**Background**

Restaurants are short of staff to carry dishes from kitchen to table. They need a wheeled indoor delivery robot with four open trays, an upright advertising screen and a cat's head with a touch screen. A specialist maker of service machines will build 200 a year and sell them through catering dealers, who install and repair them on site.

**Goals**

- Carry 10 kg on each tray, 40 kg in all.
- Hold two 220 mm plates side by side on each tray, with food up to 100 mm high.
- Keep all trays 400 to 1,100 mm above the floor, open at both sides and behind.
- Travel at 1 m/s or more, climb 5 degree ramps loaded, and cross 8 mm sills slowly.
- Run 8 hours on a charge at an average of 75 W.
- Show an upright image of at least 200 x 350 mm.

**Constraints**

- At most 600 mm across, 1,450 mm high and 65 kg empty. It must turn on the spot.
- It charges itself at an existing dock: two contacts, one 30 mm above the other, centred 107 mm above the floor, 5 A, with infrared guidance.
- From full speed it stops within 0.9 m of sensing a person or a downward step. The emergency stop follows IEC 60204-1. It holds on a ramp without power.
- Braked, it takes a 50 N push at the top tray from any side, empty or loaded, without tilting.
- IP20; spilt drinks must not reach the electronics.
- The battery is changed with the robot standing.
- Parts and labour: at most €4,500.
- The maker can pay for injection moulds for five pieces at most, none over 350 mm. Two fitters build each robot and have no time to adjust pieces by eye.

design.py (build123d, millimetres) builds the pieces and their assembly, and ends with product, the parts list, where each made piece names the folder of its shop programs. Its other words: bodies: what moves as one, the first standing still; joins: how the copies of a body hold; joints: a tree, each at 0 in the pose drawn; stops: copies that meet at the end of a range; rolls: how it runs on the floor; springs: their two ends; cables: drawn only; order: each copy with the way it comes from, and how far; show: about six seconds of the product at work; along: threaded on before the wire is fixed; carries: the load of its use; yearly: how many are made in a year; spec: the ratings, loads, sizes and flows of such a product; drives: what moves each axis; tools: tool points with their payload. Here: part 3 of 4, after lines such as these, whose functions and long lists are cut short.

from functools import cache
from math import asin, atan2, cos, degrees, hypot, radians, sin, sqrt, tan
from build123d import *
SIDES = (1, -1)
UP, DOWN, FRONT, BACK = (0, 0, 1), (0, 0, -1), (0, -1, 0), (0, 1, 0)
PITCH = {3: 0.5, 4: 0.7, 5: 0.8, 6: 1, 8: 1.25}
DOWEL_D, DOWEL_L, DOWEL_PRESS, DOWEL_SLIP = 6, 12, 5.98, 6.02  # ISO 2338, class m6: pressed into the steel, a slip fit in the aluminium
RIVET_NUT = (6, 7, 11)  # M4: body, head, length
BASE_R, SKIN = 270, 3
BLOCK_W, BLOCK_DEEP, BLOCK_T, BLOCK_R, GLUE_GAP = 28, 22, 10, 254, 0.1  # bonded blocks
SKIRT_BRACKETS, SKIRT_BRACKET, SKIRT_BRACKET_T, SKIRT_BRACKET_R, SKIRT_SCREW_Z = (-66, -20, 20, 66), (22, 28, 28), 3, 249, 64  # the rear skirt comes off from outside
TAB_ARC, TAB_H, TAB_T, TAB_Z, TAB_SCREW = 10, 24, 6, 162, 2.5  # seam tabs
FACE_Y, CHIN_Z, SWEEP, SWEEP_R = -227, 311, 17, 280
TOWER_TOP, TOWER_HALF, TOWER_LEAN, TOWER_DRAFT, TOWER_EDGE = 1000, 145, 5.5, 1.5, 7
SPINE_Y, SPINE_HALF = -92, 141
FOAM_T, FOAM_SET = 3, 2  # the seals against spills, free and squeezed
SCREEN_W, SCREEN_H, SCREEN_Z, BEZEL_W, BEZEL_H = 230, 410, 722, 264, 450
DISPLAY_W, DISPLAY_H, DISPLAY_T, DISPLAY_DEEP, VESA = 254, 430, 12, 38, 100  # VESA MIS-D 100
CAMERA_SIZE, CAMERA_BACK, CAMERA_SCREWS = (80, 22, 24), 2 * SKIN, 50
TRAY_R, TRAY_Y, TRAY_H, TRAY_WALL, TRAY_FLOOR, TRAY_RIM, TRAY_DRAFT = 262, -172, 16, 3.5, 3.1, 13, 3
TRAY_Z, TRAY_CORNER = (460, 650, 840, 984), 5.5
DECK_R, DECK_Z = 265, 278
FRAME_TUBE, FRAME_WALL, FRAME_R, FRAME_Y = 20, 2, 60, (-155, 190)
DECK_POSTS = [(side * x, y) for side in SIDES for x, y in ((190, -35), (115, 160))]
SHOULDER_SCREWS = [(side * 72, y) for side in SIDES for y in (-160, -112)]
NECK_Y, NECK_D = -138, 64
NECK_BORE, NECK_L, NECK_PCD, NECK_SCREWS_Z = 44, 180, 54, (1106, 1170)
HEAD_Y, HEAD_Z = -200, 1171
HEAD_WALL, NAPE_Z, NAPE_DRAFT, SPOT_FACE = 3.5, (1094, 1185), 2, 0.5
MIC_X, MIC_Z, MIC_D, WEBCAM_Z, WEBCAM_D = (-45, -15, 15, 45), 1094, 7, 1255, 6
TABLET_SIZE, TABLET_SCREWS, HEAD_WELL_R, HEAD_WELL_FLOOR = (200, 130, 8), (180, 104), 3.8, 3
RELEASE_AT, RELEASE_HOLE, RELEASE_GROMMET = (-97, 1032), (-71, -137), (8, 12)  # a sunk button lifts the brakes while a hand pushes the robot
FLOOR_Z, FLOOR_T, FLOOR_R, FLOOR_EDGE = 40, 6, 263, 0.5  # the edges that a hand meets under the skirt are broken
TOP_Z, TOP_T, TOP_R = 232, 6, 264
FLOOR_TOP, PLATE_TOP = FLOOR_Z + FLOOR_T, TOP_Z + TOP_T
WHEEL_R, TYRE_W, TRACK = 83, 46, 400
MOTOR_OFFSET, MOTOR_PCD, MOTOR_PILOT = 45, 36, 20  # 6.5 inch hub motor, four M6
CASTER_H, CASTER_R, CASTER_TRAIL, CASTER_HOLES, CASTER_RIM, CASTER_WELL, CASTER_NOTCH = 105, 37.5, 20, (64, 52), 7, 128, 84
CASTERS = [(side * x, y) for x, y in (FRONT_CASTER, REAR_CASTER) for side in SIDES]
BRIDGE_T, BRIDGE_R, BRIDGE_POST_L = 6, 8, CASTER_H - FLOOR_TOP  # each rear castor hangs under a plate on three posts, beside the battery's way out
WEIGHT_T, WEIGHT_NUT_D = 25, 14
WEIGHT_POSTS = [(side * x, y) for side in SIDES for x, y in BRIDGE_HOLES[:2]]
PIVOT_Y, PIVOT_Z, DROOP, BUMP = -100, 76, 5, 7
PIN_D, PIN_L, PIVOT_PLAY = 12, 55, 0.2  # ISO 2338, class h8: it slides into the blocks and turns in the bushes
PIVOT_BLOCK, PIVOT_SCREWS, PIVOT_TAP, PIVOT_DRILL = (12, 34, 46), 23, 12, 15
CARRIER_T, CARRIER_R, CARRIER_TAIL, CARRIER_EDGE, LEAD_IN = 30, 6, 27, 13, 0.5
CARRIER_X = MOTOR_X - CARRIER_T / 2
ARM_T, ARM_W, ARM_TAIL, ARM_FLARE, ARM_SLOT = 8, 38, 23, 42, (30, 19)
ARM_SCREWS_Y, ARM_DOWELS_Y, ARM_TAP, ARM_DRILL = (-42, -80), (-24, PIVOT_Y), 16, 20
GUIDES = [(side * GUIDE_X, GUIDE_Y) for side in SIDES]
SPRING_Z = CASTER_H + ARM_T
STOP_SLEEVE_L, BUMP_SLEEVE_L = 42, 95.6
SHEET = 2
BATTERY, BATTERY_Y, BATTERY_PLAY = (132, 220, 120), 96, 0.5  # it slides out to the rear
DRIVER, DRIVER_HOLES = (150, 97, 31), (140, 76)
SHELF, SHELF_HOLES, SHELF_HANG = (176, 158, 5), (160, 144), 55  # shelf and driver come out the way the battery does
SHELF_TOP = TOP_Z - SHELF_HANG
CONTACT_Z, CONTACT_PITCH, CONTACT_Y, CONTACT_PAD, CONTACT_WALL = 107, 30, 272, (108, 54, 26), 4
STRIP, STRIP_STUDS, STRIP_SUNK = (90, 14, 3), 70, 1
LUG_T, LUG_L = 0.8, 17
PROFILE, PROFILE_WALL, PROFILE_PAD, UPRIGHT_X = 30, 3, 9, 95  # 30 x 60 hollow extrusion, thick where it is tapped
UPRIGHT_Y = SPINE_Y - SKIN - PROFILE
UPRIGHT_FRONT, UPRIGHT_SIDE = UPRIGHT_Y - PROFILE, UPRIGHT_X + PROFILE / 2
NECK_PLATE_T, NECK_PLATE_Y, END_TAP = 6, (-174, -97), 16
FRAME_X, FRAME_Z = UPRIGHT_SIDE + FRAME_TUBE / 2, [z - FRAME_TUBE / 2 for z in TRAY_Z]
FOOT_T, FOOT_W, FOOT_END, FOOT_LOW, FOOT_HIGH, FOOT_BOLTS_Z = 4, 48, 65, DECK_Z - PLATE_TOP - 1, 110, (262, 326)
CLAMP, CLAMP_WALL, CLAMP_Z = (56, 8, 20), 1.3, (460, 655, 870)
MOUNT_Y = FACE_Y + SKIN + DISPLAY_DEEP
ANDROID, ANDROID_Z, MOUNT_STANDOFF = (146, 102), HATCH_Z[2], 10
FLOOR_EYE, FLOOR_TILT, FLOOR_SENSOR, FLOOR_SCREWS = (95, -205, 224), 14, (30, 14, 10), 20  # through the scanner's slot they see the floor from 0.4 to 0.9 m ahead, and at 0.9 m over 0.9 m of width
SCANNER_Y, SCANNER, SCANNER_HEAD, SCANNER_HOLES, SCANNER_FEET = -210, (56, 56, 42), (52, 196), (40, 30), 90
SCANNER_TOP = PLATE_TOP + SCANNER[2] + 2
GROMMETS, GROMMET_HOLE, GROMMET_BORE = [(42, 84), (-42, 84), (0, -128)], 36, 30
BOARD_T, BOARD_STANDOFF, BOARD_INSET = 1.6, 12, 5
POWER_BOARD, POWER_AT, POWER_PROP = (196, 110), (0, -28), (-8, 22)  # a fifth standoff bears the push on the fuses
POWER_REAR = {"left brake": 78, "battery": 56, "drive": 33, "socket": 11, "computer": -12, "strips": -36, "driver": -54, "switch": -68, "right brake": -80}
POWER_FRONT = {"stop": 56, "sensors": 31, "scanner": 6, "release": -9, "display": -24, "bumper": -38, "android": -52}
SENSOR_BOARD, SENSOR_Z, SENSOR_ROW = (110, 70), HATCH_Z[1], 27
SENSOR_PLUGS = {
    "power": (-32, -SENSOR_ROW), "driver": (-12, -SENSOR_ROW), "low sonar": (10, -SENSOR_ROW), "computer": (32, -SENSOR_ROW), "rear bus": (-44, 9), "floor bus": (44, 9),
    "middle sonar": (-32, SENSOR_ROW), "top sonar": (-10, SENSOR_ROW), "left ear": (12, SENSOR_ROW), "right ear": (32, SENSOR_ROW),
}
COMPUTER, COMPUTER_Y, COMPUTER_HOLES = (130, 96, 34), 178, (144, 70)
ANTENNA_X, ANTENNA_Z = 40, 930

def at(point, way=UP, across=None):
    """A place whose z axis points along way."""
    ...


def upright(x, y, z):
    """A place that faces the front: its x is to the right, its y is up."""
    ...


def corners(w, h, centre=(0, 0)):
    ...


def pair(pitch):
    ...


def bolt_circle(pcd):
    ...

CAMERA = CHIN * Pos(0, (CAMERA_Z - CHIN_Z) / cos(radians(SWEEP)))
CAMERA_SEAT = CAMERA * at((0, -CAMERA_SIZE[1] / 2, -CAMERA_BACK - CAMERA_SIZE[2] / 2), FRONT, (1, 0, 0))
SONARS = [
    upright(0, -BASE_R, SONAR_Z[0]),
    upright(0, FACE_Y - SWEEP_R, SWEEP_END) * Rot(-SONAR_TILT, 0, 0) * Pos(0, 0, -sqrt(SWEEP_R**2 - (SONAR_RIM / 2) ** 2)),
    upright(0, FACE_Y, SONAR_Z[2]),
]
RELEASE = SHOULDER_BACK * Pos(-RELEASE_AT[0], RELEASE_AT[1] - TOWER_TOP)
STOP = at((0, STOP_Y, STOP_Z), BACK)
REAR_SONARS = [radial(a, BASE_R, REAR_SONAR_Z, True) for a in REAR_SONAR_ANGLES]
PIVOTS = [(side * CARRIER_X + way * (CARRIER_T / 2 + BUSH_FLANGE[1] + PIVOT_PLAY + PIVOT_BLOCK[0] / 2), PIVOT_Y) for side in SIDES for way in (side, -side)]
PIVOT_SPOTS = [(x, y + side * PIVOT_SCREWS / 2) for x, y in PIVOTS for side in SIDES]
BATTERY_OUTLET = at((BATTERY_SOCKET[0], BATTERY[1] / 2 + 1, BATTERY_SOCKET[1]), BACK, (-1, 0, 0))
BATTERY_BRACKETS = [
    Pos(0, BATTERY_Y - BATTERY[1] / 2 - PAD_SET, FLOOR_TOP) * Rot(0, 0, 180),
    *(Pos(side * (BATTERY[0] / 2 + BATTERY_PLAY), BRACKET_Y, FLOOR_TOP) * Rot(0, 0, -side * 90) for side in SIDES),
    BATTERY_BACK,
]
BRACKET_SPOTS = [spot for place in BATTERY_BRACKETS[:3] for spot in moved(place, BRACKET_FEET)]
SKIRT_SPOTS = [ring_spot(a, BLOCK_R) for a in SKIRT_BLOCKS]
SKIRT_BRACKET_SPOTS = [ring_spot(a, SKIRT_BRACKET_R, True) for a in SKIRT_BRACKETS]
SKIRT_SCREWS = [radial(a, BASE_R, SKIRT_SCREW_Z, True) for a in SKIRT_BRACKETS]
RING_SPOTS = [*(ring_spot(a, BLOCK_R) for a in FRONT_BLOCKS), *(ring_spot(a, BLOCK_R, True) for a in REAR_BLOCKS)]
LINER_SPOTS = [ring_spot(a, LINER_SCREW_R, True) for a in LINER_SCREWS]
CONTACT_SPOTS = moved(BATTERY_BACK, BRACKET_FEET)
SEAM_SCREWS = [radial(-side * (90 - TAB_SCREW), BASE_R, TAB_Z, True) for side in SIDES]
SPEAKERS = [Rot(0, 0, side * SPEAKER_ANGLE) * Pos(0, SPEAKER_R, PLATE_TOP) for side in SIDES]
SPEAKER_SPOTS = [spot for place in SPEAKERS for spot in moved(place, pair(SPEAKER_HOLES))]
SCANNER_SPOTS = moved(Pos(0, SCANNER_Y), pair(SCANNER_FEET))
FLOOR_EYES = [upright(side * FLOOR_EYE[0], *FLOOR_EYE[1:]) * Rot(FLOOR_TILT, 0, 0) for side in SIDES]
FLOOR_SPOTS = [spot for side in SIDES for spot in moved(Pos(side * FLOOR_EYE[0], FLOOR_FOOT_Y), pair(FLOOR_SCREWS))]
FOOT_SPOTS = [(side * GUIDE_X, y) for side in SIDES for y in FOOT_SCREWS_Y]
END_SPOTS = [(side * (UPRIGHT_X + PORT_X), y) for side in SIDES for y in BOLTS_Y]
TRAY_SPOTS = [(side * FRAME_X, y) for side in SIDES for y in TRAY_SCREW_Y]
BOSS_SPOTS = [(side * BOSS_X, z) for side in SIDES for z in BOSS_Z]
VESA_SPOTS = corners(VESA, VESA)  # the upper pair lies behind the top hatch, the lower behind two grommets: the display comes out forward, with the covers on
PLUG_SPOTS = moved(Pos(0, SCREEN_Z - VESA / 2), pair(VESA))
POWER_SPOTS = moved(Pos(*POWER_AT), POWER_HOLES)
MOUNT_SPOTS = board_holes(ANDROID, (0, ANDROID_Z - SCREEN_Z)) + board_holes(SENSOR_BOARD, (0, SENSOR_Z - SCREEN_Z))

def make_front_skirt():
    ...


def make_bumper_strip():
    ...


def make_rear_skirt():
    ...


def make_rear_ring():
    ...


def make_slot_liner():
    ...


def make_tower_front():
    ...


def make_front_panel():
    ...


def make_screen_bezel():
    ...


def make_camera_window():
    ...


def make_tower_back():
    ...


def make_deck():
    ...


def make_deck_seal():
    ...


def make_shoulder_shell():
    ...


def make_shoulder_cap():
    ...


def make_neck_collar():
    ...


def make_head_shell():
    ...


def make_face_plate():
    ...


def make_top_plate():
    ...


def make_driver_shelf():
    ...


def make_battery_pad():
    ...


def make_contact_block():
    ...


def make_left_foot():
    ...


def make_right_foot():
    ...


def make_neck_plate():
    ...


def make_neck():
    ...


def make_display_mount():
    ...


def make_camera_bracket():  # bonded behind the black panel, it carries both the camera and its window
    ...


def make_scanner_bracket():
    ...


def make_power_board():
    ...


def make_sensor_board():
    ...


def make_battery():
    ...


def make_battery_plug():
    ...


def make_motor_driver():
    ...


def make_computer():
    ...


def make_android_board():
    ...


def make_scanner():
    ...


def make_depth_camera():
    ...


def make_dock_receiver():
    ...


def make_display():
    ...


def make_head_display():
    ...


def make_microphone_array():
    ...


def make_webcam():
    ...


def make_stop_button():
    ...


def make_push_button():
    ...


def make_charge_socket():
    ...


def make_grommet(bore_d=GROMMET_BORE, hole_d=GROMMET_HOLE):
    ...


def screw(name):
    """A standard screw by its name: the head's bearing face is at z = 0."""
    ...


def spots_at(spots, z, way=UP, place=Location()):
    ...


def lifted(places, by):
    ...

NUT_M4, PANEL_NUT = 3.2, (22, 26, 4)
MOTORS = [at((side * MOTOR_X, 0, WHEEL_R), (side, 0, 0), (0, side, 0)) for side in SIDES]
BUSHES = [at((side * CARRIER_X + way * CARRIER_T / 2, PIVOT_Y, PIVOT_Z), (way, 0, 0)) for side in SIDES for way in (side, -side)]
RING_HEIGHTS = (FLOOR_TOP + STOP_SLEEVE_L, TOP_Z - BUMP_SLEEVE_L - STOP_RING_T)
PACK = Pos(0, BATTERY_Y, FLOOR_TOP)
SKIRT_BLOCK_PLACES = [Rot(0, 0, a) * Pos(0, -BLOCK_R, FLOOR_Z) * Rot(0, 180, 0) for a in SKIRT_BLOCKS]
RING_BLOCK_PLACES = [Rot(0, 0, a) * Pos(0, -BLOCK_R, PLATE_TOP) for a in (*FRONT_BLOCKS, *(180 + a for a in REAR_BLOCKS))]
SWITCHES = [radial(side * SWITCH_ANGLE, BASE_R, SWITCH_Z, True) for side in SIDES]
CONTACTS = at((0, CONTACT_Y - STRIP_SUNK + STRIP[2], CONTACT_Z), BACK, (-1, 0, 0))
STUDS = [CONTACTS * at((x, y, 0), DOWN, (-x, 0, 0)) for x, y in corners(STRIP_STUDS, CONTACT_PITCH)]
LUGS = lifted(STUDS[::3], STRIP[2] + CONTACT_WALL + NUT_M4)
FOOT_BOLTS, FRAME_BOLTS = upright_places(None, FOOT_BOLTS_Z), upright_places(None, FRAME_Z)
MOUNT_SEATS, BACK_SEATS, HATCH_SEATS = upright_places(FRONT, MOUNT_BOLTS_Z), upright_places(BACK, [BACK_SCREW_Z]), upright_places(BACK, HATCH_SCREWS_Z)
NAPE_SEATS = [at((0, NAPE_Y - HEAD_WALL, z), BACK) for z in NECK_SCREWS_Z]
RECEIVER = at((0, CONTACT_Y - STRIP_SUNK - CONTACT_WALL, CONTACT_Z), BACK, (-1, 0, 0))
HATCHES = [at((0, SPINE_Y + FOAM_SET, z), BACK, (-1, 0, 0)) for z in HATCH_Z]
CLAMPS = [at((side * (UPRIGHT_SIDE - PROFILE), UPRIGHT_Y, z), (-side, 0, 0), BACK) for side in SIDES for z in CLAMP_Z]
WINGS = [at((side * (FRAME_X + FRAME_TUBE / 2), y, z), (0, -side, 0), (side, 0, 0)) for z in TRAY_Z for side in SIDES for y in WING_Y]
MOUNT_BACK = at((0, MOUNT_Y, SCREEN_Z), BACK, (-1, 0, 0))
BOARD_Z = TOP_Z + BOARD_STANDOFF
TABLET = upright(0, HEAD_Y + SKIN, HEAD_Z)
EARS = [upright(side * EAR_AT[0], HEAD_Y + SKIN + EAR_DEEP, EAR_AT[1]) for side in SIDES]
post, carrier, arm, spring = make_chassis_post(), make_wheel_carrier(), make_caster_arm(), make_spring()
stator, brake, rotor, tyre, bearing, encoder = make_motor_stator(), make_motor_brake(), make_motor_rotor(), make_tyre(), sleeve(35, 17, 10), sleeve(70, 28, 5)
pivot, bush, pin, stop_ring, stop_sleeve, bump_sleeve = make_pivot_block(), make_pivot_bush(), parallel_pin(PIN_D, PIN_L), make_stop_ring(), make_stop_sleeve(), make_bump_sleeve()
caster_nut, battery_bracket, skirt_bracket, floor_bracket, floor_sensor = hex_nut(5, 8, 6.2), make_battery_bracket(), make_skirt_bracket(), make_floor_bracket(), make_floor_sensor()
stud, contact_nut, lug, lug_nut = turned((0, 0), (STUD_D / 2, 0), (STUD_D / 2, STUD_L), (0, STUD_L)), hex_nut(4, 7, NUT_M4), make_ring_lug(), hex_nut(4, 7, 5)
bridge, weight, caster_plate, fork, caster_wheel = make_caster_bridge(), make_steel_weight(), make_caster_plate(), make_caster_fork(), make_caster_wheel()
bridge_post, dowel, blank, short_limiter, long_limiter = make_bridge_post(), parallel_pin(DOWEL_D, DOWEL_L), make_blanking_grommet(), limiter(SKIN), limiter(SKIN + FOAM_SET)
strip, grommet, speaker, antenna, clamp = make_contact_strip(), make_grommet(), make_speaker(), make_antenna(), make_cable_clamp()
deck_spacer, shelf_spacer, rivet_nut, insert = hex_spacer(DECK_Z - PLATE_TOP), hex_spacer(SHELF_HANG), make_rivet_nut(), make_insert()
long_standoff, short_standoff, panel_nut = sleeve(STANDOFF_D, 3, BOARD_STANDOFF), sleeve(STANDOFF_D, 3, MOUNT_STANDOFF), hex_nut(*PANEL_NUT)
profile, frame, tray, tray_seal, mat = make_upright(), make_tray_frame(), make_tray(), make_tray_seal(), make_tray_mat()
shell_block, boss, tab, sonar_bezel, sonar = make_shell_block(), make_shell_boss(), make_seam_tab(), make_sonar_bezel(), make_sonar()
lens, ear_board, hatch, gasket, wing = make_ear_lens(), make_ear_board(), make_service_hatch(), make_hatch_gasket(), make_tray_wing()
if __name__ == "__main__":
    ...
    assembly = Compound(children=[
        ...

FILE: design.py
        *[Pos(0, 0, CASTER_H + BRIDGE_T + WEIGHT_T / 2) * Rot(0, turn, 0) * weight for turn in (0, 180)],  # Steel weight
        *[p * screw("ISO4762 M6x40") for p in spots_at(WEIGHT_POSTS, CASTER_H + BRIDGE_T + WEIGHT_T)],  # Weight screw
        *[at((side * CARRIER_X + CARRIER_T / 2, 0, WHEEL_R), (1, 0, 0), BACK) * carrier for side in SIDES],  # Wheel carrier
        *[p * bush for p in BUSHES],  # Pivot bush
        *[Pos(x, y, FLOOR_TOP) * pivot for x, y in PIVOTS],  # Pivot block
        *[at((side * CARRIER_X - PIN_L / 2, PIVOT_Y, PIVOT_Z), (1, 0, 0)) * pin for side in SIDES],  # Pivot pin
        *[p * screw("ISO4026 M5x10") for p in spots_at(PIVOTS, FLOOR_TOP + PIVOT_BLOCK[2])],  # Set screw
        *[p * screw("ISO7380 M5x16") for p in spots_at(PIVOT_SPOTS, FLOOR_Z, DOWN)],  # Pivot screw
        *[p * dowel for p in spots_at(PIVOTS, FLOOR_Z) + spots_at([(side * CARRIER_X, y) for side in SIDES for y in ARM_DOWELS_Y], CASTER_H + DOWEL_L / 2, DOWN)],  # Dowel
        *[Pos(0, 0, CASTER_H + ARM_T / 2) * Rot(0, turn, 0) * arm for turn in (0, 180)],  # Caster arm
        *[Pos(side * CARRIER_X, y, SPRING_Z) * screw("ISO7380 M8x20") for side in SIDES for y in ARM_SCREWS_Y],  # Arm screw
        *[p * stator for p in MOTORS],  # Motor stator
        *[p * brake for p in MOTORS],  # Motor brake
        *[p * Pos(0, 0, 46) * encoder for p in MOTORS],  # Motor encoder
        *[p * Pos(0, 0, z) * bearing for p in MOTORS for z in (22, 56)],  # Motor bearing
        *[p * rotor for p in MOTORS],  # Motor rotor
        *[p * tyre for p in MOTORS],  # Tyre
        *[p * screw("ISO4762 M6x40") for m in MOTORS for p in spots_at(bolt_circle(MOTOR_PCD), -CARRIER_T, DOWN, m)],  # Motor screw
        *[Pos(x, y, FLOOR_TOP) * stop_sleeve for x, y in GUIDES],  # Stop sleeve
        *[Pos(x, y, z) * stop_ring for z in RING_HEIGHTS for x, y in GUIDES],  # Stop ring
        *[Pos(x, y, TOP_Z - BUMP_SLEEVE_L) * bump_sleeve for x, y in GUIDES],  # Bump sleeve
        *[Pos(x, y, SPRING_Z) * spring for x, y in GUIDES],  # Spring
        *[p * battery_bracket for p in BATTERY_BRACKETS],  # Battery bracket
        *[Rot(0, 0, a) * Pos(0, SKIRT_BRACKET_R, FLOOR_TOP) * skirt_bracket for a in SKIRT_BRACKETS],  # Skirt bracket
        *[p * screw("ISO7380 M5x8") for p in spots_at(BRACKET_SPOTS, FLOOR_TOP + SHEET) + spots_at(SKIRT_BRACKET_SPOTS, FLOOR_TOP + SKIRT_BRACKET_T)],  # Bracket screw
        BATTERY_BRACKETS[0] * at((0, 0, BATTERY[2] / 2), BACK, (1, 0, 0)) * make_battery_pad(),  # Battery pad-1
        PACK * make_battery(),  # Battery-1
        PACK * BATTERY_OUTLET * make_battery_plug(),  # Battery plug-1
        Pos(0, 0, SHELF_TOP) * make_driver_shelf(),  # Driver shelf-1
        *[p * shelf_spacer for p in spots_at(corners(*SHELF_HOLES), TOP_Z, DOWN)],  # Shelf spacer
        *[p * screw("ISO7380 M4x10") for p in spots_at(corners(*SHELF_HOLES), SHELF_TOP - SHELF[2], DOWN)],  # Shelf screw
        Pos(0, 0, SHELF_TOP) * make_motor_driver(),  # Motor driver-1
        *[p * screw("ISO7380 M4x8") for p in spots_at(corners(*DRIVER_HOLES), SHELF_TOP + 3)],  # Driver screw
        Pos(0, 0, FLOOR_TOP + SHEET) * make_contact_block(),  # Contact block-1
        RECEIVER * make_dock_receiver(),  # Dock receiver-1
        *[CONTACTS * Pos(0, side * CONTACT_PITCH / 2) * strip for side in SIDES],  # Contact strip
        *[p * stud for p in STUDS],  # Contact stud
        *[p * contact_nut for p in lifted(STUDS, STRIP[2] + CONTACT_WALL)],  # Contact nut
        *[p * lug for p in LUGS],  # Ring lug
        *[p * lug_nut for p in lifted(LUGS, LUG_T)],  # Lug nut
        *[p * screw("ISO7380 M5x14") for p in spots_at(CONTACT_SPOTS, FLOOR_TOP + SHEET + 6)],  # Contact block screw
        Pos(0, 0, TOP_Z) * make_top_plate(),  # Top plate-1
        make_slot_liner(),  # Slot liner-1
        *[p * screw("ISO7380 M4x8") for p in spots_at(LINER_SPOTS, TOP_Z - SKIN, DOWN)],  # Liner screw
        *[p * grommet for p in spots_at(GROMMETS, TOP_Z) + [Pos(0, NECK_Y, TOWER_TOP - NECK_PLATE_T)]],  # Grommet
        Pos(*RELEASE_HOLE, TOWER_TOP - NECK_PLATE_T) * make_grommet(*RELEASE_GROMMET),  # Small grommet-1
        Pos(UPRIGHT_SIDE, 0, PLATE_TOP) * make_left_foot(),  # Left foot-1
        Pos(-UPRIGHT_SIDE, 0, PLATE_TOP) * make_right_foot(),  # Right foot-1
        *[p * screw("ISO7380 M6x20") for p in spots_at(GUIDES, PLATE_TOP + FOOT_T)],  # Guide screw
        *[p * screw("ISO7380 M6x10") for p in spots_at(FOOT_SPOTS, PLATE_TOP + FOOT_T)],  # Foot screw
        Pos(0, SCANNER_Y, SCANNER_TOP) * make_scanner(),  # Scanner-1
        Pos(0, SCANNER_Y, PLATE_TOP) * make_scanner_bracket(),  # Scanner bracket-1
        *[p * screw("ISO7380 M3x6") for p in spots_at(corners(*SCANNER_HOLES, (0, SCANNER_Y)), SCANNER_TOP + SHEET)],  # Scanner screw
        *[Pos(side * FLOOR_EYE[0], 0, PLATE_TOP) * floor_bracket for side in SIDES],  # Floor bracket

        *[p * floor_sensor for p in FLOOR_EYES],  # Floor sensor
        *[p * screw("ISO7380 M3x6") for eye in FLOOR_EYES for p in spots_at(pair(FLOOR_SCREWS), -FLOOR_SENSOR[2] - SHEET, DOWN, eye)],  # Floor sensor screw
        *[Pos(x, y, TOP_Z) * long_standoff for x, y in POWER_SPOTS],  # Long standoff
        Pos(*POWER_AT, BOARD_Z) * make_power_board(),  # Power board-1
        Pos(0, COMPUTER_Y, PLATE_TOP) * make_computer(),  # Computer-1
        *[p * speaker for p in SPEAKERS],  # Speaker
        *[p * screw("ISO7380 M4x6") for p in spots_at(SCANNER_SPOTS + FLOOR_SPOTS + SPEAKER_SPOTS + corners(*COMPUTER_HOLES, (0, COMPUTER_Y)), PLATE_TOP + SHEET)],  # Bay screw
        *[Pos(x, y, PLATE_TOP) * deck_spacer for x, y in DECK_POSTS],  # Deck spacer
        *[Pos(side * UPRIGHT_X, UPRIGHT_Y, PLATE_TOP) * Rot(0, 0, 90 - side * 90) * profile for side in SIDES],  # Upright
        *[p * screw("ISO7380 M6x12") for p in lifted(FOOT_BOLTS, FOOT_T) + lifted(MOUNT_SEATS, SHEET)],  # Upright screw
        *[p * clamp for p in CLAMPS],  # Cable clamp
        Pos(0, 0, TOWER_TOP - NECK_PLATE_T) * make_neck_plate(),  # Neck plate-1
        Pos(0, NECK_Y, TOWER_TOP) * make_neck(),  # Neck-1
        *[p * screw("ISO4762 M5x16") for p in spots_at(bolt_circle(NECK_PCD), TOWER_TOP - NECK_PLATE_T, DOWN, Pos(0, NECK_Y))],  # Neck screw
        *[p * screw("ISO7380 M6x20") for p in spots_at(END_SPOTS, TOWER_TOP)],  # End screw
        CAMERA * make_camera_bracket(),  # Camera bracket-1
        CAMERA * make_depth_camera(),  # Depth camera-1
        *[p * screw("ISO7380 M3x8") for p in spots_at(pair(CAMERA_SCREWS), SKIN, UP, CAMERA_SEAT)],  # Camera screw
        upright(0, UPRIGHT_FRONT, SCREEN_Z) * make_display_mount(),  # Display mount-1
        upright(0, FACE_Y + SKIN, SCREEN_Z) * make_display(),  # Display-1
        *[p * screw("ISO7380 M4x8") for p in spots_at(VESA_SPOTS, SHEET, UP, MOUNT_BACK)],  # Display screw
        *[p * short_standoff for p in spots_at(MOUNT_SPOTS, 0, UP, MOUNT_BACK)],  # Short standoff
        MOUNT_BACK * Pos(0, ANDROID_Z - SCREEN_Z, MOUNT_STANDOFF) * make_android_board(),  # Android board-1
        MOUNT_BACK * Pos(0, SENSOR_Z - SCREEN_Z, MOUNT_STANDOFF) * make_sensor_board(),  # Sensor board-1
        *[p * screw("ISO7380 M3x6") for p in spots_at(POWER_SPOTS, BOARD_Z + BOARD_T) + spots_at(MOUNT_SPOTS, MOUNT_STANDOFF + BOARD_T, UP, MOUNT_BACK)],  # Board screw
        make_tower_front(),  # Tower front-1
        *[upright(x, MOUNT_Y, z) * boss for x, z in BOSS_SPOTS],  # Shell boss
        *[at((x, MOUNT_Y + SHEET, z), BACK) * screw("TAPPING 4.2x13") for x, z in BOSS_SPOTS],  # Boss screw
        make_front_panel(),  # Front panel-1
        upright(0, FACE_Y, SCREEN_Z) * make_screen_bezel(),  # Screen bezel-1
        CAMERA * make_camera_window(),  # Camera window-1
        *[p * sonar_bezel for p in SONARS + REAR_SONARS],  # Sonar bezel
        *[p * sonar for p in SONARS],  # Sonar
        *[p * sonar for p in REAR_SONARS],  # Rear sonar
        make_tower_back(),  # Tower back-1
        *[p * short_limiter for p in BACK_SEATS + NAPE_SEATS],  # Short limiter
        *[p * long_limiter for p in HATCH_SEATS],  # Long limiter
        *[p * screw("ISO7380-2 M6x12") for p in lifted(BACK_SEATS, SKIN)],  # Back screw
        *[at((x, SPINE_Y, z), BACK) * blank for x, z in PLUG_SPOTS],  # Blanking grommet
        *[p * hatch for p in HATCHES],  # Service hatch
        *[p * gasket for p in HATCHES],  # Hatch gasket
        *[p * screw("ISO7380 M6x16") for p in lifted(HATCH_SEATS, 2 * SKIN + FOAM_SET)],  # Hatch screw
        *[upright(side * ANTENNA_X, SPINE_Y - SKIN, ANTENNA_Z) * antenna for side in SIDES],  # Antenna
        make_rear_ring(),  # Rear ring-1
        make_front_skirt(),  # Front skirt-1
        make_bumper_strip(),  # Bumper strip-1
        make_rear_skirt(),  # Rear skirt-1
        *[p * screw("ISO7380 M4x8") for p in SKIRT_SCREWS],  # Skirt screw
        *[p * shell_block for p in SKIRT_BLOCK_PLACES + RING_BLOCK_PLACES],  # Shell block
        *[p * screw("ISO10642 M4x16") for p in spots_at(SKIRT_SPOTS, FLOOR_Z - BLOCK_T, DOWN) + spots_at(RING_SPOTS, PLATE_TOP + BLOCK_T)],  # Block screw
        *[Pos(0, 0, TAB_Z) * Rot(0, turn, 0) * tab for turn in (0, 180)],  # Seam tab
        *[p * insert for p in lifted(SEAM_SCREWS, -SKIN)],  # Seam insert
        *[p * screw("ISO10642 M3x8") for p in SEAM_SCREWS],  # Seam screw
        SWITCHES[0] * make_push_button(),  # Power switch-1
        SWITCHES[1] * make_charge_socket(),  # Charge socket-1
        RELEASE * make_push_button(),  # Brake button-1
        STOP * make_stop_button(),  # Stop button-1
        *[p * panel_nut for p in lifted(SWITCHES, -SKIN - PANEL_NUT[2] - 0.42) + lifted([RELEASE], -SKIN - PANEL_NUT[2]) + lifted([STOP], -HEAD_WALL - PANEL_NUT[2])],  # Panel nut
        Pos(0, 0, DECK_Z) * make_deck(),  # Deck-1
        Pos(0, 0, DECK_Z) * make_deck_seal(),  # Deck seal-1
        *[Pos(0, 0, z) * frame for z in FRAME_Z],  # Tray frame
        *[p * wing for p in WINGS],  # Tray wing
        *[p * rivet_nut for z in TRAY_Z for p in spots_at(TRAY_SPOTS, z)],  # Rivet nut
        *[p * screw("ISO4762 M6x12") for p in lifted(FRAME_BOLTS, FRAME_WALL)],  # Frame screw
        *[Pos(0, 0, z) * tray for z in TRAY_Z],  # Tray
        *[Pos(0, 0, z) * tray_seal for z in TRAY_Z],  # Tray seal
        *[p * screw("DIN965 M4x16") for z in TRAY_Z for p in spots_at(TRAY_SPOTS, z + TRAY_FLOOR)],  # Tray screw
        *[p * screw("DIN965 M4x10") for p in spots_at(DECK_POSTS, DECK_Z + TRAY_FLOOR)],  # Deck screw
        *[Pos(0, 0, z + TRAY_FLOOR) * mat for z in (*TRAY_Z, DECK_Z)],  # Tray mat
        make_shoulder_shell(),  # Shoulder shell-1
        *[p * screw("ISO7380 M4x8") for p in spots_at(SHOULDER_SCREWS, TOWER_TOP + SKIN)],  # Shoulder screw
        make_shoulder_cap(),  # Shoulder cap-1
        make_neck_collar(),  # Neck collar-1
        make_head_shell(),  # Head shell-1
        *[p * screw("ISO7380-2 M6x12") for p in lifted(NAPE_SEATS, SKIN)],  # Head screw
        TABLET * make_head_display(),  # Head display-1
        *[p * screw("ISO7380 M3x8") for p in spots_at(corners(*TABLET_SCREWS), -TABLET_SIZE[2] - HEAD_WELL_FLOOR, DOWN, TABLET)],  # Head display screw
        *[p * screw("TAPPING 2.9x9.5") for p in lifted(EARS, BOARD_T)],  # Ear screw
        *[p * ear_board for p in EARS],  # Ear board
        upright(0, HEAD_Y, 0) * make_face_plate(),  # Face plate-1
        *[at((0, HEAD_Y + SKIN / 2, 0), (0, -side, 0), (side, 0, 0)) * lens for side in SIDES],  # Ear lens
        upright(0, HEAD_Y + SKIN, MIC_Z) * make_microphone_array(),  # Microphone array-1
        upright(0, HEAD_Y + SKIN, WEBCAM_Z) * make_webcam(),  # Webcam-1
    ])


# ---------------------------------------------------------------- Product


def copies(name, last, first=1):
    return [f"{name}-{k}" for k in range(first, last + 1)]


def nth(name, k, each):
    """The k-th set of each copies, from 1."""
    return copies(name, k * each, (k - 1) * each + 1)


def put(what, way=UP, travel=30):
    return {"put": [what] if isinstance(what, str) else what, "from": list(way), "travel": travel}


def slid(what, *path):
    return {"put": [what], "path": [list(move) for move in path]}


def group(name, first, *steps):
    return {"group": name, "steps": [{"put": [first]}, *steps]}


def outward(place):
    return tuple(round(v, 4) for v in Plane(place).z_dir)


def made(name, material, finish, **more):
    return {name: {"folder": name.lower().replace(" ", "_"), "material": material, "finish": finish, **more}}


def bought(name, what, finish, material, grams, **more):
    return {name: {"bought": what, "finish": finish, "material": material, "grams": grams, **more}}


def threads(d, places, depth, male=False, pitch=None):
    """Threads that run from each place against its z axis."""
    return [{"male": male, "d": d, "pitch": pitch or PITCH[d], "from": list(p.position), "to": list((p * Pos(0, 0, -depth)).position)} for p in places]


def lead(d, finish, *points, start="chassis"):
    """A cable along straight runs, with bends of a little over three diameters."""
    points = [Vector(p) for p in points]
    ways = [(b - a).normalized() for a, b in zip(points, points[1:])]
    through = [(points[0], ways[0])]
    for corner, u, v in zip(points[1:], ways, ways[1:]):
        reach = 3.3 * d * tan(radians(u.get_angle(v)) / 2)
        through += [(corner - u * reach, u), (corner + v * reach, v)] if reach > 0.5 else [(corner, u)]
    through.append((points[-1], ways[-1]))
    return {"d": d, "finish": finish, "through": [[start if k < 2 else "chassis", [round(v, 1) for v in p], [round(v, 3) for v in way]] for k, (p, way) in enumerate(through)]}


WHITE, BLACK, GLOSS = "#e9e7e2 plastic", "#1d1d20 plastic", "#0b0b0d plastic"
POWER, SIGNAL, DATA = "#b3261e rubber", "black rubber", "#2f5fb0 rubber"
HUB_MOTOR = "6.5 inch brushless hub servo motor 24 V 100 W, 5 Nm, 180 rpm, with spring-applied brake 24 V 6 Nm, 4096-count encoder, 6003-2RS bearings and solid tyre"
CASTER = "swivel plate castor 75 mm with ball race and polyurethane wheel, 60 kg"
STEEL, ALUMINIUM, ZINC = "mild steel S235", "aluminium 6061-T6", "zinc steel"
SIDE_NAMES = ("left", "right")
SEAL_TAPE = "self-adhesive closed-cell EPDM foam tape 8 x 3"
# Tightening
#   Metal on metal, M4 and up     nylon locking patch; M4 2 Nm, M5 4 Nm, M6 7 Nm, M8 14 Nm, each over twice what the patch may take to run down
#   Head, back and hatch screws   no patch; 3 Nm, on limiters that keep the force off the ABS and set the gaskets' squeeze
#   All that clamp or enter plastic, a circuit board or a sensor (tray, deck, block, skirt, seam, liner, shoulder, contact block, head display,
#   camera, scanner, floor sensor, board and bay screws)   no patch, so that they run down freely; M3 0.2 Nm, M4 0.3 Nm, M5 0.6 Nm
#   Screws without a patch get a drop of plastic-safe cyanoacrylate locker once they are tight; anaerobic locker cracks ABS and is not used
FASTENERS = {
    "ISO7380 M3x6": ("Scanner screw", "Floor sensor screw", "Board screw"),
    "ISO7380 M3x8": ("Head display screw", "Camera screw"),
    "ISO7380 M4x6": ("Bay screw",),
    "ISO7380 M4x8": ("Driver screw", "Liner screw", "Display screw", "Shoulder screw", "Skirt screw"),
    "ISO7380 M4x10": ("Shelf screw",),
    "ISO7380 M5x8": ("Bracket screw",),
    "ISO7380 M5x14": ("Contact block screw",),
    "ISO7380 M5x16": ("Pivot screw",),
    "ISO7380 M5x20": ("Caster screw",),
    "ISO7380 M6x10": ("Foot screw",),
    "ISO7380 M6x12": ("Upright screw",),
    "ISO7380 M6x16": ("Post screw", "Bridge screw", "Hatch screw"),
    "ISO7380 M6x20": ("Guide screw", "End screw"),
    "ISO7380 M8x20": ("Arm screw",),
    "ISO4762 M5x16": ("Neck screw",),
    "ISO4762 M6x12": ("Frame screw",),
    "ISO4762 M6x40": ("Motor screw", "Weight screw"),
    "ISO4026 M5x10": ("Set screw",),
    "ISO2338 6x12": ("Dowel",),
    "ISO2338 12x55": ("Pivot pin",),
    "ISO10642 M3x8": ("Seam screw",),
    "ISO10642 M4x16": ("Block screw",),
    "TAPPING 2.9x9.5": ("Ear screw",),
    "TAPPING 4.2x13": ("Boss screw",),
    "ISO4032 M4": ("Contact nut",),
    "ISO10511 M4": ("Lug nut",),
    "ISO7040 M5": ("Caster nut",),
    "STUD M4x18": ("Contact stud",),
    "INSERT M3x4": ("Seam insert",),
    "STANDOFF M3x10": ("Short standoff",),
    "STANDOFF M3x12": ("Long standoff",),
}
PANEL_THREAD, SPACER_STUD = threads(22, [Location()], 16, True, 1), threads(4, [Location()], TOP_T, True)
FLANGE_SCREW = "flanged button head screw M6 x 12 to ISO 7380-2"

PIECES = {
    **made("Bottom plate", STEEL, ZINC),
    **made("Top plate", ALUMINIUM, "black paint"),
    **made("Chassis post", ALUMINIUM, "aluminium"),
    **made("Bridge post", ALUMINIUM, "aluminium"),
    **made("Wheel carrier", ALUMINIUM, "aluminium"),
    **made("Caster arm", STEEL, ZINC),
    **made("Pivot block", ALUMINIUM, "aluminium"),
    **made("Spring", "spring steel", "blackened steel"),
    **made("Stop ring", "rubber NR", "black rubber"),
    **made("Stop sleeve", "acetal (POM)", "white plastic"),
    **made("Bump sleeve", "acetal (POM)", "white plastic"),
    **made("Caster bridge", STEEL, ZINC),
    **made("Steel weight", STEEL, ZINC),
    **made("Battery bracket", STEEL, ZINC),
    **made("Skirt bracket", STEEL, ZINC),
    **made("Driver shelf", ALUMINIUM, "aluminium"),
    **made("Battery pad", "foam", "dark grey foam"),
    **made("Contact block", "PA12", BLACK),
    **made("Contact strip", "copper", "nickel"),
    **made("Slot liner", "ABS", GLOSS),
    **made("Left foot", STEEL, ZINC),
    **made("Right foot", STEEL, ZINC),
    **made("Scanner bracket", STEEL, ZINC),
    **made("Upright", "aluminium 6063-T6", "aluminium"),
    **made("Neck plate", ALUMINIUM, "aluminium"),
    **made("Neck", ALUMINIUM, "#d9d8d4 paint"),
    **made("Floor bracket", STEEL, ZINC),
    **made("Camera bracket", "PA12", BLACK),
    **made("Display mount", STEEL, ZINC),
    **made("Tray frame", STEEL, "black paint"),
    **made("Tray wing", STEEL, "black paint"),
    **made("Tower front", "ABS", WHITE),
    **made("Tower back", "ABS", WHITE),
    **made("Service hatch", ALUMINIUM, "#e9e7e2 paint"),
    **made("Hatch gasket", "foam", "dark grey foam"),
    **made("Rear ring", "ABS", WHITE),
    **made("Front skirt", "ABS", WHITE),
    **made("Rear skirt", "ABS", WHITE),
    **made("Shell block", "ABS", WHITE),
    **made("Shell boss", "ABS", WHITE),
    **made("Seam tab", "ABS", WHITE),
    **made("Front panel", "ABS", BLACK),
    **made("Screen bezel", "acrylic", GLOSS),
    **made("Camera window", "acrylic", "#26262b plastic"),
    **made("Sonar bezel", "PA12", "#0b0b0d paint"),
    **made("Tray", "ABS", BLACK),
    **made("Deck", "ABS", BLACK),
    **made("Tray mat", "silicone", "#2a2a2c rubber"),
    **made("Shoulder shell", "ABS", WHITE),
    **made("Shoulder cap", "ABS", BLACK),
    **made("Neck collar", "ABS", GLOSS),
    **made("Head shell", "ABS", WHITE),
    **made("Face plate", "acrylic", GLOSS),
    **made("Ear lens", "acrylic", "#12cfff plastic"),
    **made("Power board", "FR4", "green plastic"),
    **made("Sensor board", "FR4", "green plastic"),
    **made("Ear board", "FR4", "white plastic"),
    **bought("Motor stator", HUB_MOTOR, "steel", "steel", 1000, threads=threads(6, spots_at(bolt_circle(MOTOR_PCD), 0, DOWN), 13)),
    **bought("Motor brake", HUB_MOTOR, "blackened steel", "steel", 340),
    **bought("Motor encoder", HUB_MOTOR, "green plastic", "FR4", 20),
    **bought("Motor bearing", HUB_MOTOR, "steel", "steel", 40),
    **bought("Motor rotor", HUB_MOTOR, "black paint", "aluminium", 780),
    **bought("Tyre", HUB_MOTOR, "black rubber", "rubber", 320),
    **bought("Pivot bush", "wrapped steel flange bush with PTFE lining 12 x 14 x 12", "steel", "steel", 5),
    **bought("Caster plate", CASTER, ZINC, "steel", 120),
    **bought("Caster fork", CASTER, ZINC, "steel", 170),
    **bought("Caster wheel", CASTER, "#55585c rubber", "TPU", 110),
    **bought("Battery", "LiFePO4 battery pack 25.6 V 25 Ah with 40 A protection board, thermistor and charge counter on RS485", "#1f6fc4 plastic", "plastic", 6000),
    **bought("Battery plug", "keyed battery plug, two poles of 40 A and four signal pins", "#e0b020 plastic", "PA6", 12),
    **bought("Motor driver", "two-channel hub servo driver 24 V, 15 A a channel, 30 A peak, RS485, with stop input, brake output, stall trip and 0.2 s bus time-out", "black paint", "aluminium", 450),
    **bought("Computer", "fanless Linux computer 12 V 15 W with inertial unit", "dark grey paint", "aluminium", 600),
    **bought("Android board", "Android main board 12 V 6 W with audio amplifier, Wi-Fi and 4G", "#1d4f91 plastic", "FR4", 160),
    **bought("Scanner", "laser scanner 905 nm, 270 degrees, 25 m, 12 V 3 W", GLOSS, "plastic", 190, threads=threads(3, spots_at(corners(*SCANNER_HOLES), 0), 7)),
    **bought("Depth camera", "structured-light depth camera, USB 5 V 2 W", "#77777d paint", "aluminium", 60, threads=threads(3, spots_at(pair(CAMERA_SCREWS), 0, UP, CAMERA.inverse() * CAMERA_SEAT), 7)),
    **bought("Floor sensor", "time-of-flight range sensor, 8 x 8 zones over 45 x 45 degrees, 4 m, 15 Hz, RS485, 5 V 0.5 W", BLACK, "plastic", 6, threads=threads(3, spots_at(pair(FLOOR_SCREWS), -FLOOR_SENSOR[2], DOWN), 6)),
    **bought("Sonar", "ultrasonic range sensor 40 kHz with two 16 mm transducers, 5 V", "aluminium", "aluminium", 10),
    **bought("Rear sonar", "ultrasonic range sensor 40 kHz with two 16 mm transducers, 60 degree beam, RS485, 5 V", "aluminium", "aluminium", 10),
    **bought("Dock receiver", "infrared docking receiver with a left and a right eye, RS485, 5 V", GLOSS, "plastic", 4),
    **bought("Display", "18.5 inch open-frame LCD monitor 12 V 15 W, VESA 100", "#8f9ba6 plastic", "glass", 2800, threads=threads(4, spots_at(VESA_SPOTS, -DISPLAY_DEEP, DOWN), 9)),
    **bought("Head display", "8.6 inch touch LCD module 12 V 4 W", "#0a94ff plastic", "glass", 330, threads=threads(3, spots_at(corners(*TABLET_SCREWS), -TABLET_SIZE[2], DOWN), 6)),
    **bought("Microphone array", "linear four-microphone array, USB 5 V", "#1a1a1a plastic", "FR4", 8),
    **bought("Webcam", "camera module, USB 5 V", "#33262b plastic", "FR4", 5),
    **bought("Speaker", "enclosed loudspeaker 8 ohm 5 W", BLACK, "plastic", 60),
    **bought("Antenna", "self-adhesive Wi-Fi and 4G antenna", BLACK, "FR4", 2),
    **bought("Stop button", "emergency stop button 22 mm, latching, two NC contacts, 24 V 3 A", "#c8201a plastic", "plastic", 45, threads=PANEL_THREAD),
    **bought("Power switch", "momentary push button 22 mm, 24 V 3 A", "stainless steel", "stainless steel", 25, threads=PANEL_THREAD),
    **bought("Brake button", "sealed momentary push button 22 mm, two NO contacts, 24 V 3 A", "stainless steel", "stainless steel", 25, threads=PANEL_THREAD),
    **bought("Charge socket", "two-pole keyed panel socket 22 mm, 30 V 10 A", "nickel", "zinc", 25, threads=PANEL_THREAD),
    **bought("Panel nut", "panel nut M22 x 1", "nickel", "brass", 7, threads=threads(22, [Pos(0, 0, PANEL_NUT[2])], PANEL_NUT[2], pitch=1)),
    **bought("Grommet", "rubber grommet 30 mm for a 36 mm hole", "black rubber", "rubber", 5),
    **bought("Small grommet", "rubber grommet 8 mm for a 12 mm hole", "black rubber", "rubber", 1),
    **bought("Bumper strip", "rubber safety contact edge 25 x 25 for a curve of 270 mm radius, normally closed, 24 V, with 2-core lead out of the middle of its back", "black rubber", "rubber", 300),
    **bought("Blanking grommet", "rubber blanking grommet for a 9.5 mm hole", "#e9e7e2 rubber", "rubber", 0.5),
    **bought("Short limiter", "knurled compression limiter for M6, 10 x 3", "brass", "brass", 1.2),
    **bought("Long limiter", "knurled compression limiter for M6, 10 x 5", "brass", "brass", 2),
    **bought("Head screw", FLANGE_SCREW, ZINC, "steel", 4.5, threads=threads(6, [Location()], 12, True)),
    **bought("Back screw", FLANGE_SCREW, ZINC, "steel", 4.5, threads=threads(6, [Location()], 12, True)),
    **bought("Tray screw", "countersunk screw M4 x 16 to DIN 965, with star socket", ZINC, "steel", 1.6, threads=threads(4, [Pos(0, 0, -2)], 14, True)),
    **bought("Deck screw", "countersunk screw M4 x 10 to DIN 965, with star socket", ZINC, "steel", 1.1, threads=threads(4, [Pos(0, 0, -2)], 8, True)),
    **bought("Deck seal", SEAL_TAPE, "black foam", "foam", 6),
    **bought("Tray seal", SEAL_TAPE, "black foam", "foam", 2),
    **bought("Deck spacer", "hexagon spacer M4 x 40, male and female", "brass", "brass", 18, threads=SPACER_STUD + threads(4, [Pos(0, 0, DECK_Z - PLATE_TOP)], 10)),
    **bought("Shelf spacer", "hexagon spacer M4 x 55, male and female", ZINC, "steel", 23, threads=SPACER_STUD + threads(4, [Pos(0, 0, SHELF_HANG)], 10)),
    **bought("Rivet nut", "knurled rivet nut M4 with small countersunk head, for a 6 mm hole", ZINC, "steel", 1.3, threads=threads(4, [Pos(0, 0, -RIVET_NUT[2] / 2)], RIVET_NUT[2] / 2)),
    **bought("Ring lug", "crimp ring terminal M4 for 1.5 mm2", "tin", "copper", 1),
    **bought("Cable clamp", "self-adhesive flat cable clamp 56 x 20 with sprung arm", "grey plastic", "PA6", 4),
    **{name: {"bought": size} for size, names in FASTENERS.items() for name in names},
}


def caster_steps(k):
    return put([f"Caster {part}-{k}" for part in ("plate", "fork", "wheel")], DOWN, 60), put(nth("Caster screw", k, 4), DOWN, 100), put(nth("Caster nut", k, 4))


BODIES, JOINTS, STOPS, SPRINGS = {"chassis": []}, [], [], []
ORDER = [
    {"put": ["Bottom plate-1"]}, put(copies("Dowel", 4) + copies("Chassis post", 6) + copies("Bridge post", 6)), put(copies("Post screw", 6) + copies("Bridge screw", 6), DOWN),
    put(copies("Stop sleeve", 2), UP, 200), put(copies("Stop ring", 2), UP, 160),
]
# A rocker's outer set screw stays loose until both of its blocks sit on their dowels
for k, (side, name) in enumerate(zip(SIDES, SIDE_NAMES), 1):
    out, back, rocker = (side, 0, 0), (-side, 0, 0), f"{name} rocker"
    fixed, turning = [f"Motor {part}-{k}" for part in ("stator", "brake", "encoder")], [f"Motor rotor-{k}", f"Tyre-{k}", *nth("Motor bearing", k, 2)]
    nose = [f"Caster arm-{k}", *nth("Dowel", k + 2, 2), *nth("Arm screw", k, 2), f"Caster plate-{k}", *nth("Caster screw", k, 4), *nth("Caster nut", k, 4)]
    BODIES |= {rocker: [f"Wheel carrier-{k}", *nth("Pivot bush", k, 2), *fixed, *nth("Motor screw", k, 4), *nose], f"{name} wheel": turning}
    JOINTS += [
        {"name": f"{name} suspension", "type": "hinge", "on": "chassis", "moves": rocker, "at": [side * CARRIER_X, PIVOT_Y, PIVOT_Z], "axis": [1, 0, 0], "range": [-DROOP, BUMP]},
        {"name": f"{name} wheel", "type": "hinge", "on": rocker, "moves": f"{name} wheel", "at": [side * TRACK / 2, 0, WHEEL_R], "axis": [1, 0, 0]},
    ]
    STOPS += [{"joint": f"{name} suspension", "at": angle, "between": [f"Caster arm-{k}", f"Stop ring-{ring}"]} for angle, ring in ((-DROOP, k), (BUMP, k + 2))]
    SPRINGS += [{"copy": f"Spring-{k}", "from": [rocker, [*GUIDES[k - 1], SPRING_Z]], "to": ["chassis", [*GUIDES[k - 1], TOP_Z]]}]
    ORDER += [
        group(f"{name} bridge", f"Caster bridge-{k}", *caster_steps(k + 2)),
        put(f"@{name} bridge", UP, 200), put(f"Steel weight-{k}", UP, 200), put([f"Bridge screw-{k + 6}", *nth("Weight screw", k, 2)], UP, 50),
        group(f"{name} arm", f"Caster arm-{k}", put(nth("Dowel", k + 2, 2), DOWN)),
        group(rocker, f"Wheel carrier-{k}", put(f"Pivot bush-{2 * k - 1}", out), put(f"Pivot bush-{2 * k}", back), put(f"Pivot pin-{k}", back, 60),
              put(f"Pivot block-{2 * k - 1}", out), put(f"Pivot block-{2 * k}", back), put(nth("Set screw", k, 2)),
              put(fixed + turning, out), put(nth("Motor screw", k, 4), back, 50), put(f"@{name} arm"), put(nth("Arm screw", k, 2)), *caster_steps(k)),
        put(f"@{rocker}", UP, 240), put(nth("Pivot screw", k, 4), DOWN),
    ]
for k, ((x, y), base) in enumerate(zip(CASTERS, ("left rocker", "right rocker", "chassis", "chassis")), 1):
    BODIES |= {f"fork {k}": [f"Caster fork-{k}"], f"caster {k}": [f"Caster wheel-{k}"]}
    JOINTS += [
        {"name": f"swivel {k}", "type": "hinge", "on": base, "moves": f"fork {k}", "at": [x, y, CASTER_H - 7], "axis": UP},
        {"name": f"caster {k}", "type": "hinge", "on": f"fork {k}", "moves": f"caster {k}", "at": [x, y + CASTER_TRAIL, CASTER_R], "axis": [1, 0, 0]},
    ]
# Blocks and bosses are screwed to the chassis first and cemented as their cover goes on: the chassis is their jig, and their screws always fit again
ORDER += [
    put(copies("Stop ring", 4, 3), UP, 120), put(copies("Bump sleeve", 2), UP, 120), put(copies("Spring", 2), UP, 130),
    group("pad", "Battery bracket-1", put("Battery pad-1", BACK)),
    put("@pad"), put(copies("Battery bracket", 3, 2), UP, 200), put(copies("Skirt bracket", 4)), put(copies("Bracket screw", 10)), put("Battery-1", BACK, 290), put("Battery bracket-4", BACK, 70),
    *(group(f"strip {k}", f"Contact strip-{k}", put([f"Contact stud-{k}", f"Contact stud-{k + 2}"], BACK)) for k in (1, 2)),
    group("contacts", "Contact block-1", put("Dock receiver-1", FRONT), put("@strip 1", BACK), put("@strip 2", BACK), put(copies("Contact nut", 4), FRONT), put(copies("Ring lug", 2), FRONT), put(copies("Lug nut", 2), FRONT)),
    put("@contacts"), put(copies("Contact block screw", 2)),
    group("driver", "Driver shelf-1", put("Motor driver-1"), put(copies("Driver screw", 4))),
    group("top plate", "Top plate-1", put(copies("Long standoff", 5), DOWN), put(copies("Grommet", 3)), put("Slot liner-1", DOWN), put(copies("Liner screw", 4) + copies("Shelf spacer", 4), DOWN),
          put("@driver", DOWN, 70), put(copies("Shelf screw", 4), DOWN)),
    put("@top plate", UP, 70), put(copies("Post screw", 10, 7)), put(["Left foot-1", "Right foot-1"]), put(copies("Guide screw", 2) + copies("Foot screw", 4)),
    group("scanner", "Scanner-1", put("Scanner bracket-1", UP, 50), put(copies("Scanner screw", 4))),
    *(group(f"floor {k}", f"Floor bracket-{k}", put(f"Floor sensor-{k}", outward(eye)), put(nth("Floor sensor screw", k, 2), outward(eye * Rot(180, 0, 0)))) for k, eye in enumerate(FLOOR_EYES, 1)),
    put("@scanner", UP, 60), put("@floor 1"), put("@floor 2"), put(["Power board-1", "Computer-1", *copies("Speaker", 2)]),
    put(copies("Bay screw", 14) + copies("Board screw", 5) + copies("Deck spacer", 4)), put(copies("Shell block", 12, 5)), put(copies("Block screw", 12, 5)),
    put(copies("Upright", 2), UP, 120), *(put(nth("Upright screw", k, 2), outward(FOOT_BOLTS[2 * k - 1])) for k in range(1, 5)),
    *(put(nth("Cable clamp", k, 3), (-side, 0, 0)) for k, side in enumerate(SIDES, 1)),
    group("neck", "Neck plate-1", put(["Grommet-4", "Small grommet-1"]), put("Neck-1"), put(copies("Neck screw", 4), DOWN)),
    put("@neck"), put(copies("End screw", 4)),
    group("display", "Display mount-1", put(copies("Short standoff", 8), FRONT), put("Display-1", FRONT), put(copies("Display screw", 4), BACK),
          put(["Android board-1", "Sensor board-1"], BACK), put(copies("Board screw", 13, 6), BACK), put(copies("Shell boss", 6), FRONT), put(copies("Boss screw", 6), BACK)),
    put("@display", FRONT, 60), put(copies("Upright screw", 12, 9), FRONT), put("Tower front-1", FRONT, 280),
    group("camera", "Camera bracket-1", put("Depth camera-1", outward(CAMERA * Rot(180, 0, 0))), put(copies("Camera screw", 2), outward(CAMERA_SEAT)), put("Camera window-1", outward(CAMERA))),
    group("panel", "Front panel-1", *(put(f"{name}-{k}", outward(SONARS[k - 1] * turn)) for name, turn in (("Sonar bezel", Rot()), ("Sonar", Rot(180, 0, 0))) for k in (2, 3)),
          put("@camera", outward(CAMERA * Rot(180, 0, 0)))),
    put("@panel", FRONT, 60), put("Screen bezel-1", FRONT),
    group("tower back", "Tower back-1", put(copies("Antenna", 2), FRONT), put(copies("Short limiter", 2) + copies("Long limiter", 12) + copies("Blanking grommet", 2), BACK)),
    *(group(f"hatch {k}", f"Service hatch-{k}", put(f"Hatch gasket-{k}", FRONT)) for k in (1, 2, 3)),
    put("@tower back", BACK, 120), put(copies("Back screw", 2), BACK), *(put(f"@hatch {k}", BACK) for k in (1, 2, 3)), put(copies("Hatch screw", 12), BACK),
    put("Rear ring-1", BACK, 280),
    group("deck", "Deck-1", put("Deck seal-1")),
    slid("@deck", (0, 0, 17), (0, 120, 0)), put(copies("Deck screw", 4)), slid("Tray mat-5", (0, 0, 25), (0, 120, 0)),
]
for k in range(1, len(TRAY_Z) + 1):
    ORDER += [
        group(f"frame {k}", f"Tray frame-{k}", put(nth("Tray wing", k, 4)), put(nth("Rivet nut", k, 4))),
        put(f"@frame {k}", BACK, 90), *(put(nth("Frame screw", 2 * k - (side > 0), 2), (side, 0, 0), 50) for side in SIDES),
        group(f"tray {k}", f"Tray-{k}", put(f"Tray seal-{k}")),
        slid(f"@tray {k}", (0, 0, 5), (0, 120, 0)), put(nth("Tray screw", k, 4)), slid(f"Tray mat-{k}", (0, 0, 25), (0, 120, 0)),
    ]
ORDER += [
    group("shoulder", "Shoulder shell-1", put("Brake button-1", outward(RELEASE), 40), slid("Panel nut-3", Vector(outward(RELEASE)) * -30, (0, 0, -60))),
    put("@shoulder", UP, 190), put(copies("Shoulder screw", 4), UP, 90), put("Neck collar-1", UP, 190), put("Shoulder cap-1", UP, 200),
    group("face", "Face plate-1", put(copies("Ear lens", 2), FRONT), put(["Head display-1", "Microphone array-1", "Webcam-1"], BACK)),
    group("head", "Head shell-1", put(copies("Short limiter", 4, 3), BACK), put("Stop button-1", BACK, 40), put("Panel nut-4", FRONT, 90)),
    put("@head", UP, 110), put(copies("Head screw", 2), BACK), put(copies("Ear board", 2), FRONT), put(copies("Ear screw", 2), FRONT, 40),
    put("@face", FRONT), put(copies("Head display screw", 4), BACK, 90),
    group("front skirt", "Front skirt-1", put("Bumper strip-1", FRONT), put(copies("Seam tab", 2), BACK), *(put(f"Seam insert-{k}", outward(place)) for k, place in enumerate(SEAM_SCREWS, 1)),
          put("Sonar bezel-1", FRONT), put("Sonar-1", BACK)),
    put(copies("Shell block", 4), DOWN), put(copies("Block screw", 4), DOWN), put("@front skirt", FRONT, 300), put("Battery plug-1", BACK, 60),
    group("rear skirt", "Rear skirt-1", put("Power switch-1", outward(SWITCHES[0]), 40), put("Charge socket-1", outward(SWITCHES[1]), 40),
          *(put(f"Panel nut-{k}", outward(place * Rot(180, 0, 0))) for k, place in enumerate(SWITCHES, 1)),
          *(step for k, place in enumerate(REAR_SONARS, 1) for step in (put(f"Sonar bezel-{k + 3}", outward(place)), put(f"Rear sonar-{k}", outward(place * Rot(180, 0, 0)))))),
    put("@rear skirt", BACK, 280), *(put(f"{name}-{k}", outward(place)) for name, places in (("Skirt screw", SKIRT_SCREWS), ("Seam screw", SEAM_SCREWS)) for k, place in enumerate(places, 1)),
]

BONDED = {  # ABS cement between ABS pieces, epoxy on the others
    "Front skirt-1": [*nth("Shell block", 1, 4), *copies("Seam tab", 2), "Sonar bezel-1"],
    "Rear skirt-1": copies("Sonar bezel", 6, 4),
    "Tower front-1": [*nth("Shell block", 2, 4), *copies("Shell boss", 6), "Front panel-1"],
    "Rear ring-1": nth("Shell block", 3, 4),
    "Front panel-1": [*copies("Sonar bezel", 3, 2), "Camera bracket-1"],
    "Camera bracket-1": ["Camera window-1"],
    "Face plate-1": copies("Ear lens", 2),
}
TAPED = {
    "Display-1": ["Screen bezel-1"],
    "Front skirt-1": ["Bumper strip-1"],
    "Tower back-1": copies("Antenna", 2),
    "Battery bracket-1": ["Battery pad-1"],
    "Deck-1": ["Deck seal-1"],
    "Shoulder shell-1": ["Shoulder cap-1", "Neck collar-1"],
    "Head display-1": ["Face plate-1"],
    "Face plate-1": ["Microphone array-1", "Webcam-1"],
    **{f"Sonar bezel-{k}": [f"Sonar-{k}"] for k in (1, 2, 3)},
    **{f"Sonar bezel-{k + 3}": [f"Rear sonar-{k}"] for k in (1, 2, 3)},
    "Contact block-1": ["Dock receiver-1"],
    **{f"Service hatch-{k}": [f"Hatch gasket-{k}"] for k in (1, 2, 3)},
    **{f"Tray-{k}": [f"Tray seal-{k}"] for k in (1, 2, 3, 4)},
    **{f"Upright-{k}": nth("Cable clamp", k, 3) for k in (1, 2)},
}

JOINS = [
    *([copy, base, "glue"] for base, held in (*BONDED.items(), *TAPED.items()) for copy in held),
    *([copy, f"Tray frame-{k // 4 + 1}", "weld"] for k, copy in enumerate(copies("Tray wing", 16))),  # MIG fillets of 2 mm on both sides
    *([copy, f"Tray frame-{k // 4 + 1}", "crimp"] for k, copy in enumerate(copies("Rivet nut", 16))),
    *([copy, f"Contact strip-{k % 2 + 1}", "press"] for k, copy in enumerate(copies("Contact stud", 4))),  # studs and standoffs clinch into their sheet
    *([f"Seam insert-{k}", f"Seam tab-{k}", "press"] for k in (1, 2)),  # melted in hot
    *([copy, f"Wheel carrier-{k // 2 + 1}", "press"] for k, copy in enumerate(copies("Pivot bush", 4))),
    *([copy, base, "press"] for base, held in (("Bottom plate-1", copies("Dowel", 4)), ("Caster arm-1", nth("Dowel", 3, 2)), ("Caster arm-2", nth("Dowel", 4, 2))) for copy in held),
    *([copy, "Tower back-1", "press"] for copy in copies("Short limiter", 2) + copies("Long limiter", 12)),
    *([copy, "Head shell-1", "press"] for copy in copies("Short limiter", 4, 3)),
    *([copy, "Top plate-1", "press"] for copy in copies("Long standoff", 5)),
    *([copy, "Display mount-1", "press"] for copy in copies("Short standoff", 8)),
    *([copy, f"Chassis post-{k % 2 + 5}", "press"] for k, copy in enumerate(copies("Stop ring", 4))),
    ["Battery plug-1", "Battery-1", "press"],  # its sprung contacts grip it
    *([mat, base, "rests"] for mat, base in zip(copies("Tray mat", 5), [*copies("Tray", 4), "Deck-1"])),
]


# Supply rails
#   Battery   25.6 V 25 Ah pack, 30 A fuse on the power board; charged at 5 A from the contact strips or the socket, each through a diode and a 10 A fuse, also when off or flat
#   Drive     25.6 V, 20 A at peak, through the drive relay; 33 ohms charge the driver's capacitors before the relay closes, and the sensor board checks that it has opened
#   Brakes    25.6 V, 2 x 0.3 A, from the drive rail through the brake relay's two contacts and the driver's brake output, or from the 5 A fuse while the brake button is held
#   Main      25.6 V, 5 A fuse, through the main relay: the power switch closes it, and the sensor board holds it until the computers have shut down
#   12 V A    converter, 3 A: computer with camera 1.4 A, scanner 0.3 A
#   12 V B    converter, 3 A: display 1.3 A, Android board with head display, speakers, microphones and webcam 0.9 A
#   5 V       converter, 3 A: sensor board, ultrasonic pairs, floor sensors, dock receiver and ear lamps 0.5 A
# Drivers and inputs
#   Hub motors       the driver's two channels, three phases of 2.5 mm2 each; 1.2 m/s at most, ramps of 0.5 m/s2, 0.3 m/s over sills and on any floor not yet felt for them, and 0.15 m/s in reverse, onto the dock only.
#                    The driver stops by itself after 0.2 s without a command, and takes the torque off a wheel that is held back for 0.1 s
#   Motor brakes     2-core to the power board; their springs apply them whenever the brake relay or the driver's output is open, and each holds 6 Nm
#   Motor encoders   the driver's encoder inputs, shielded 8-core; the driver hangs on the sensor board's RS485
#   Stop button      4-core to the power board. One contact lies in the driver's stop input, the other feeds the stop relay from the main rail
#   Bumper strip     2-core to the power board. Its closed contact lies in that same feed, so a touch or a broken lead drops the stop relay
#   Stop relay       drops with the button, with the bumper strip, with the main rail, and with the sensor board's GO line: at a drop in the floor, an obstacle, a silent sensor or computer, a reset or a watchdog trip.
#                    It opens the driver's stop input, which brakes at 1.2 m/s2 (5 Nm loaded, 0.6 m from full speed) and stays locked until it is reset on the screen.
#                    Two timers of 1.1 s then drop the drive relay and the brake relay, one each, whatever the driver does (IEC 60204-1, stop category 1); a blown 5 A fuse drops all three at once
#   Floor sensors    4-core RS485 to the sensor board, which stops the robot without the computer: an edge is seen 0.94 m ahead of the castors, and 0.16 s and the stop take 0.79 m
#   Rear sonars, dock receiver                                          one 4-core chain on the same RS485
#   Scanner, depth camera, sensor board, Android board                  Ethernet and USB to the computer
#   Battery's charge counter                                            RS485 to the computer
#   Front ultrasonic pairs, ear lamps                                   4-core and 2-core to the sensor board
#   Screens, microphones, webcam, speakers, antennas                    the Android board; there is no fan
# Leads are drawn without their small plugs and without the slack that lets a unit out through its hatch
PLUG_Z, LANE_Z, PORT_Z, RISER_Y = BOARD_Z + 6, DECK_Z - 8, PLATE_TOP + 17, -112
REAR_PLUGS, FRONT_PLUGS = (POWER_AT[1] + side * (POWER_BOARD[1] / 2 - 6) for side in SIDES)
SENSOR_TOP, ANDROID_TOP, PORT_Y = MOUNT_Y + MOUNT_STANDOFF + 4, MOUNT_Y + MOUNT_STANDOFF + BOARD_T + 9, COMPUTER_Y - COMPUTER[1] / 2 - 4
ANDROID_LOW, ANDROID_HIGH = (ANDROID_Z - side * (ANDROID[1] / 2 - 7) for side in SIDES)
DRIVER_Z, OVER_PACK, HEAD_PLUG_Z = SHELF_TOP + 16, SHELF_TOP + 1, HEAD_Z + 24
LEFT, RIGHT = ([(side * (UPRIGHT_SIDE - PROFILE - CLAMP[1] / 2), UPRIGHT_Y + 7 * k) for k in range(-3, 4)] for side in SIDES)  # lanes through the clamps, from the front
LANES_LOW, LANES_HIGH = 400, 900


def from_rear(plug, x, y, z, pin=0):
    """From a rear plug of the power board down through a grommet."""
    start = POWER_REAR[plug] + pin
    return (start, REAR_PLUGS, PLUG_Z), (start, REAR_PLUGS + 24, PLUG_Z), (x, y, PLUG_Z), (x, y, z)


def from_front(plug):
    return (POWER_FRONT[plug], FRONT_PLUGS, PLUG_Z), (POWER_FRONT[plug], RISER_Y, PLUG_Z)


def to_lane(plug, lane, z):
    """From a front plug of the power board up into a lane, which it meets at z."""
    return *from_front(plug), (POWER_FRONT[plug], RISER_Y, 290), (*lane, z)


def to_plug(lane, x, y, z):
    """Out of a lane to a plug that faces the rear."""
    return (*lane, z), (x, lane[1], z), (x, y, z)


def to_sensors(plug, lane):
    x, up = SENSOR_PLUGS[plug]
    return to_plug(lane, -x, SENSOR_TOP, SENSOR_Z + up)
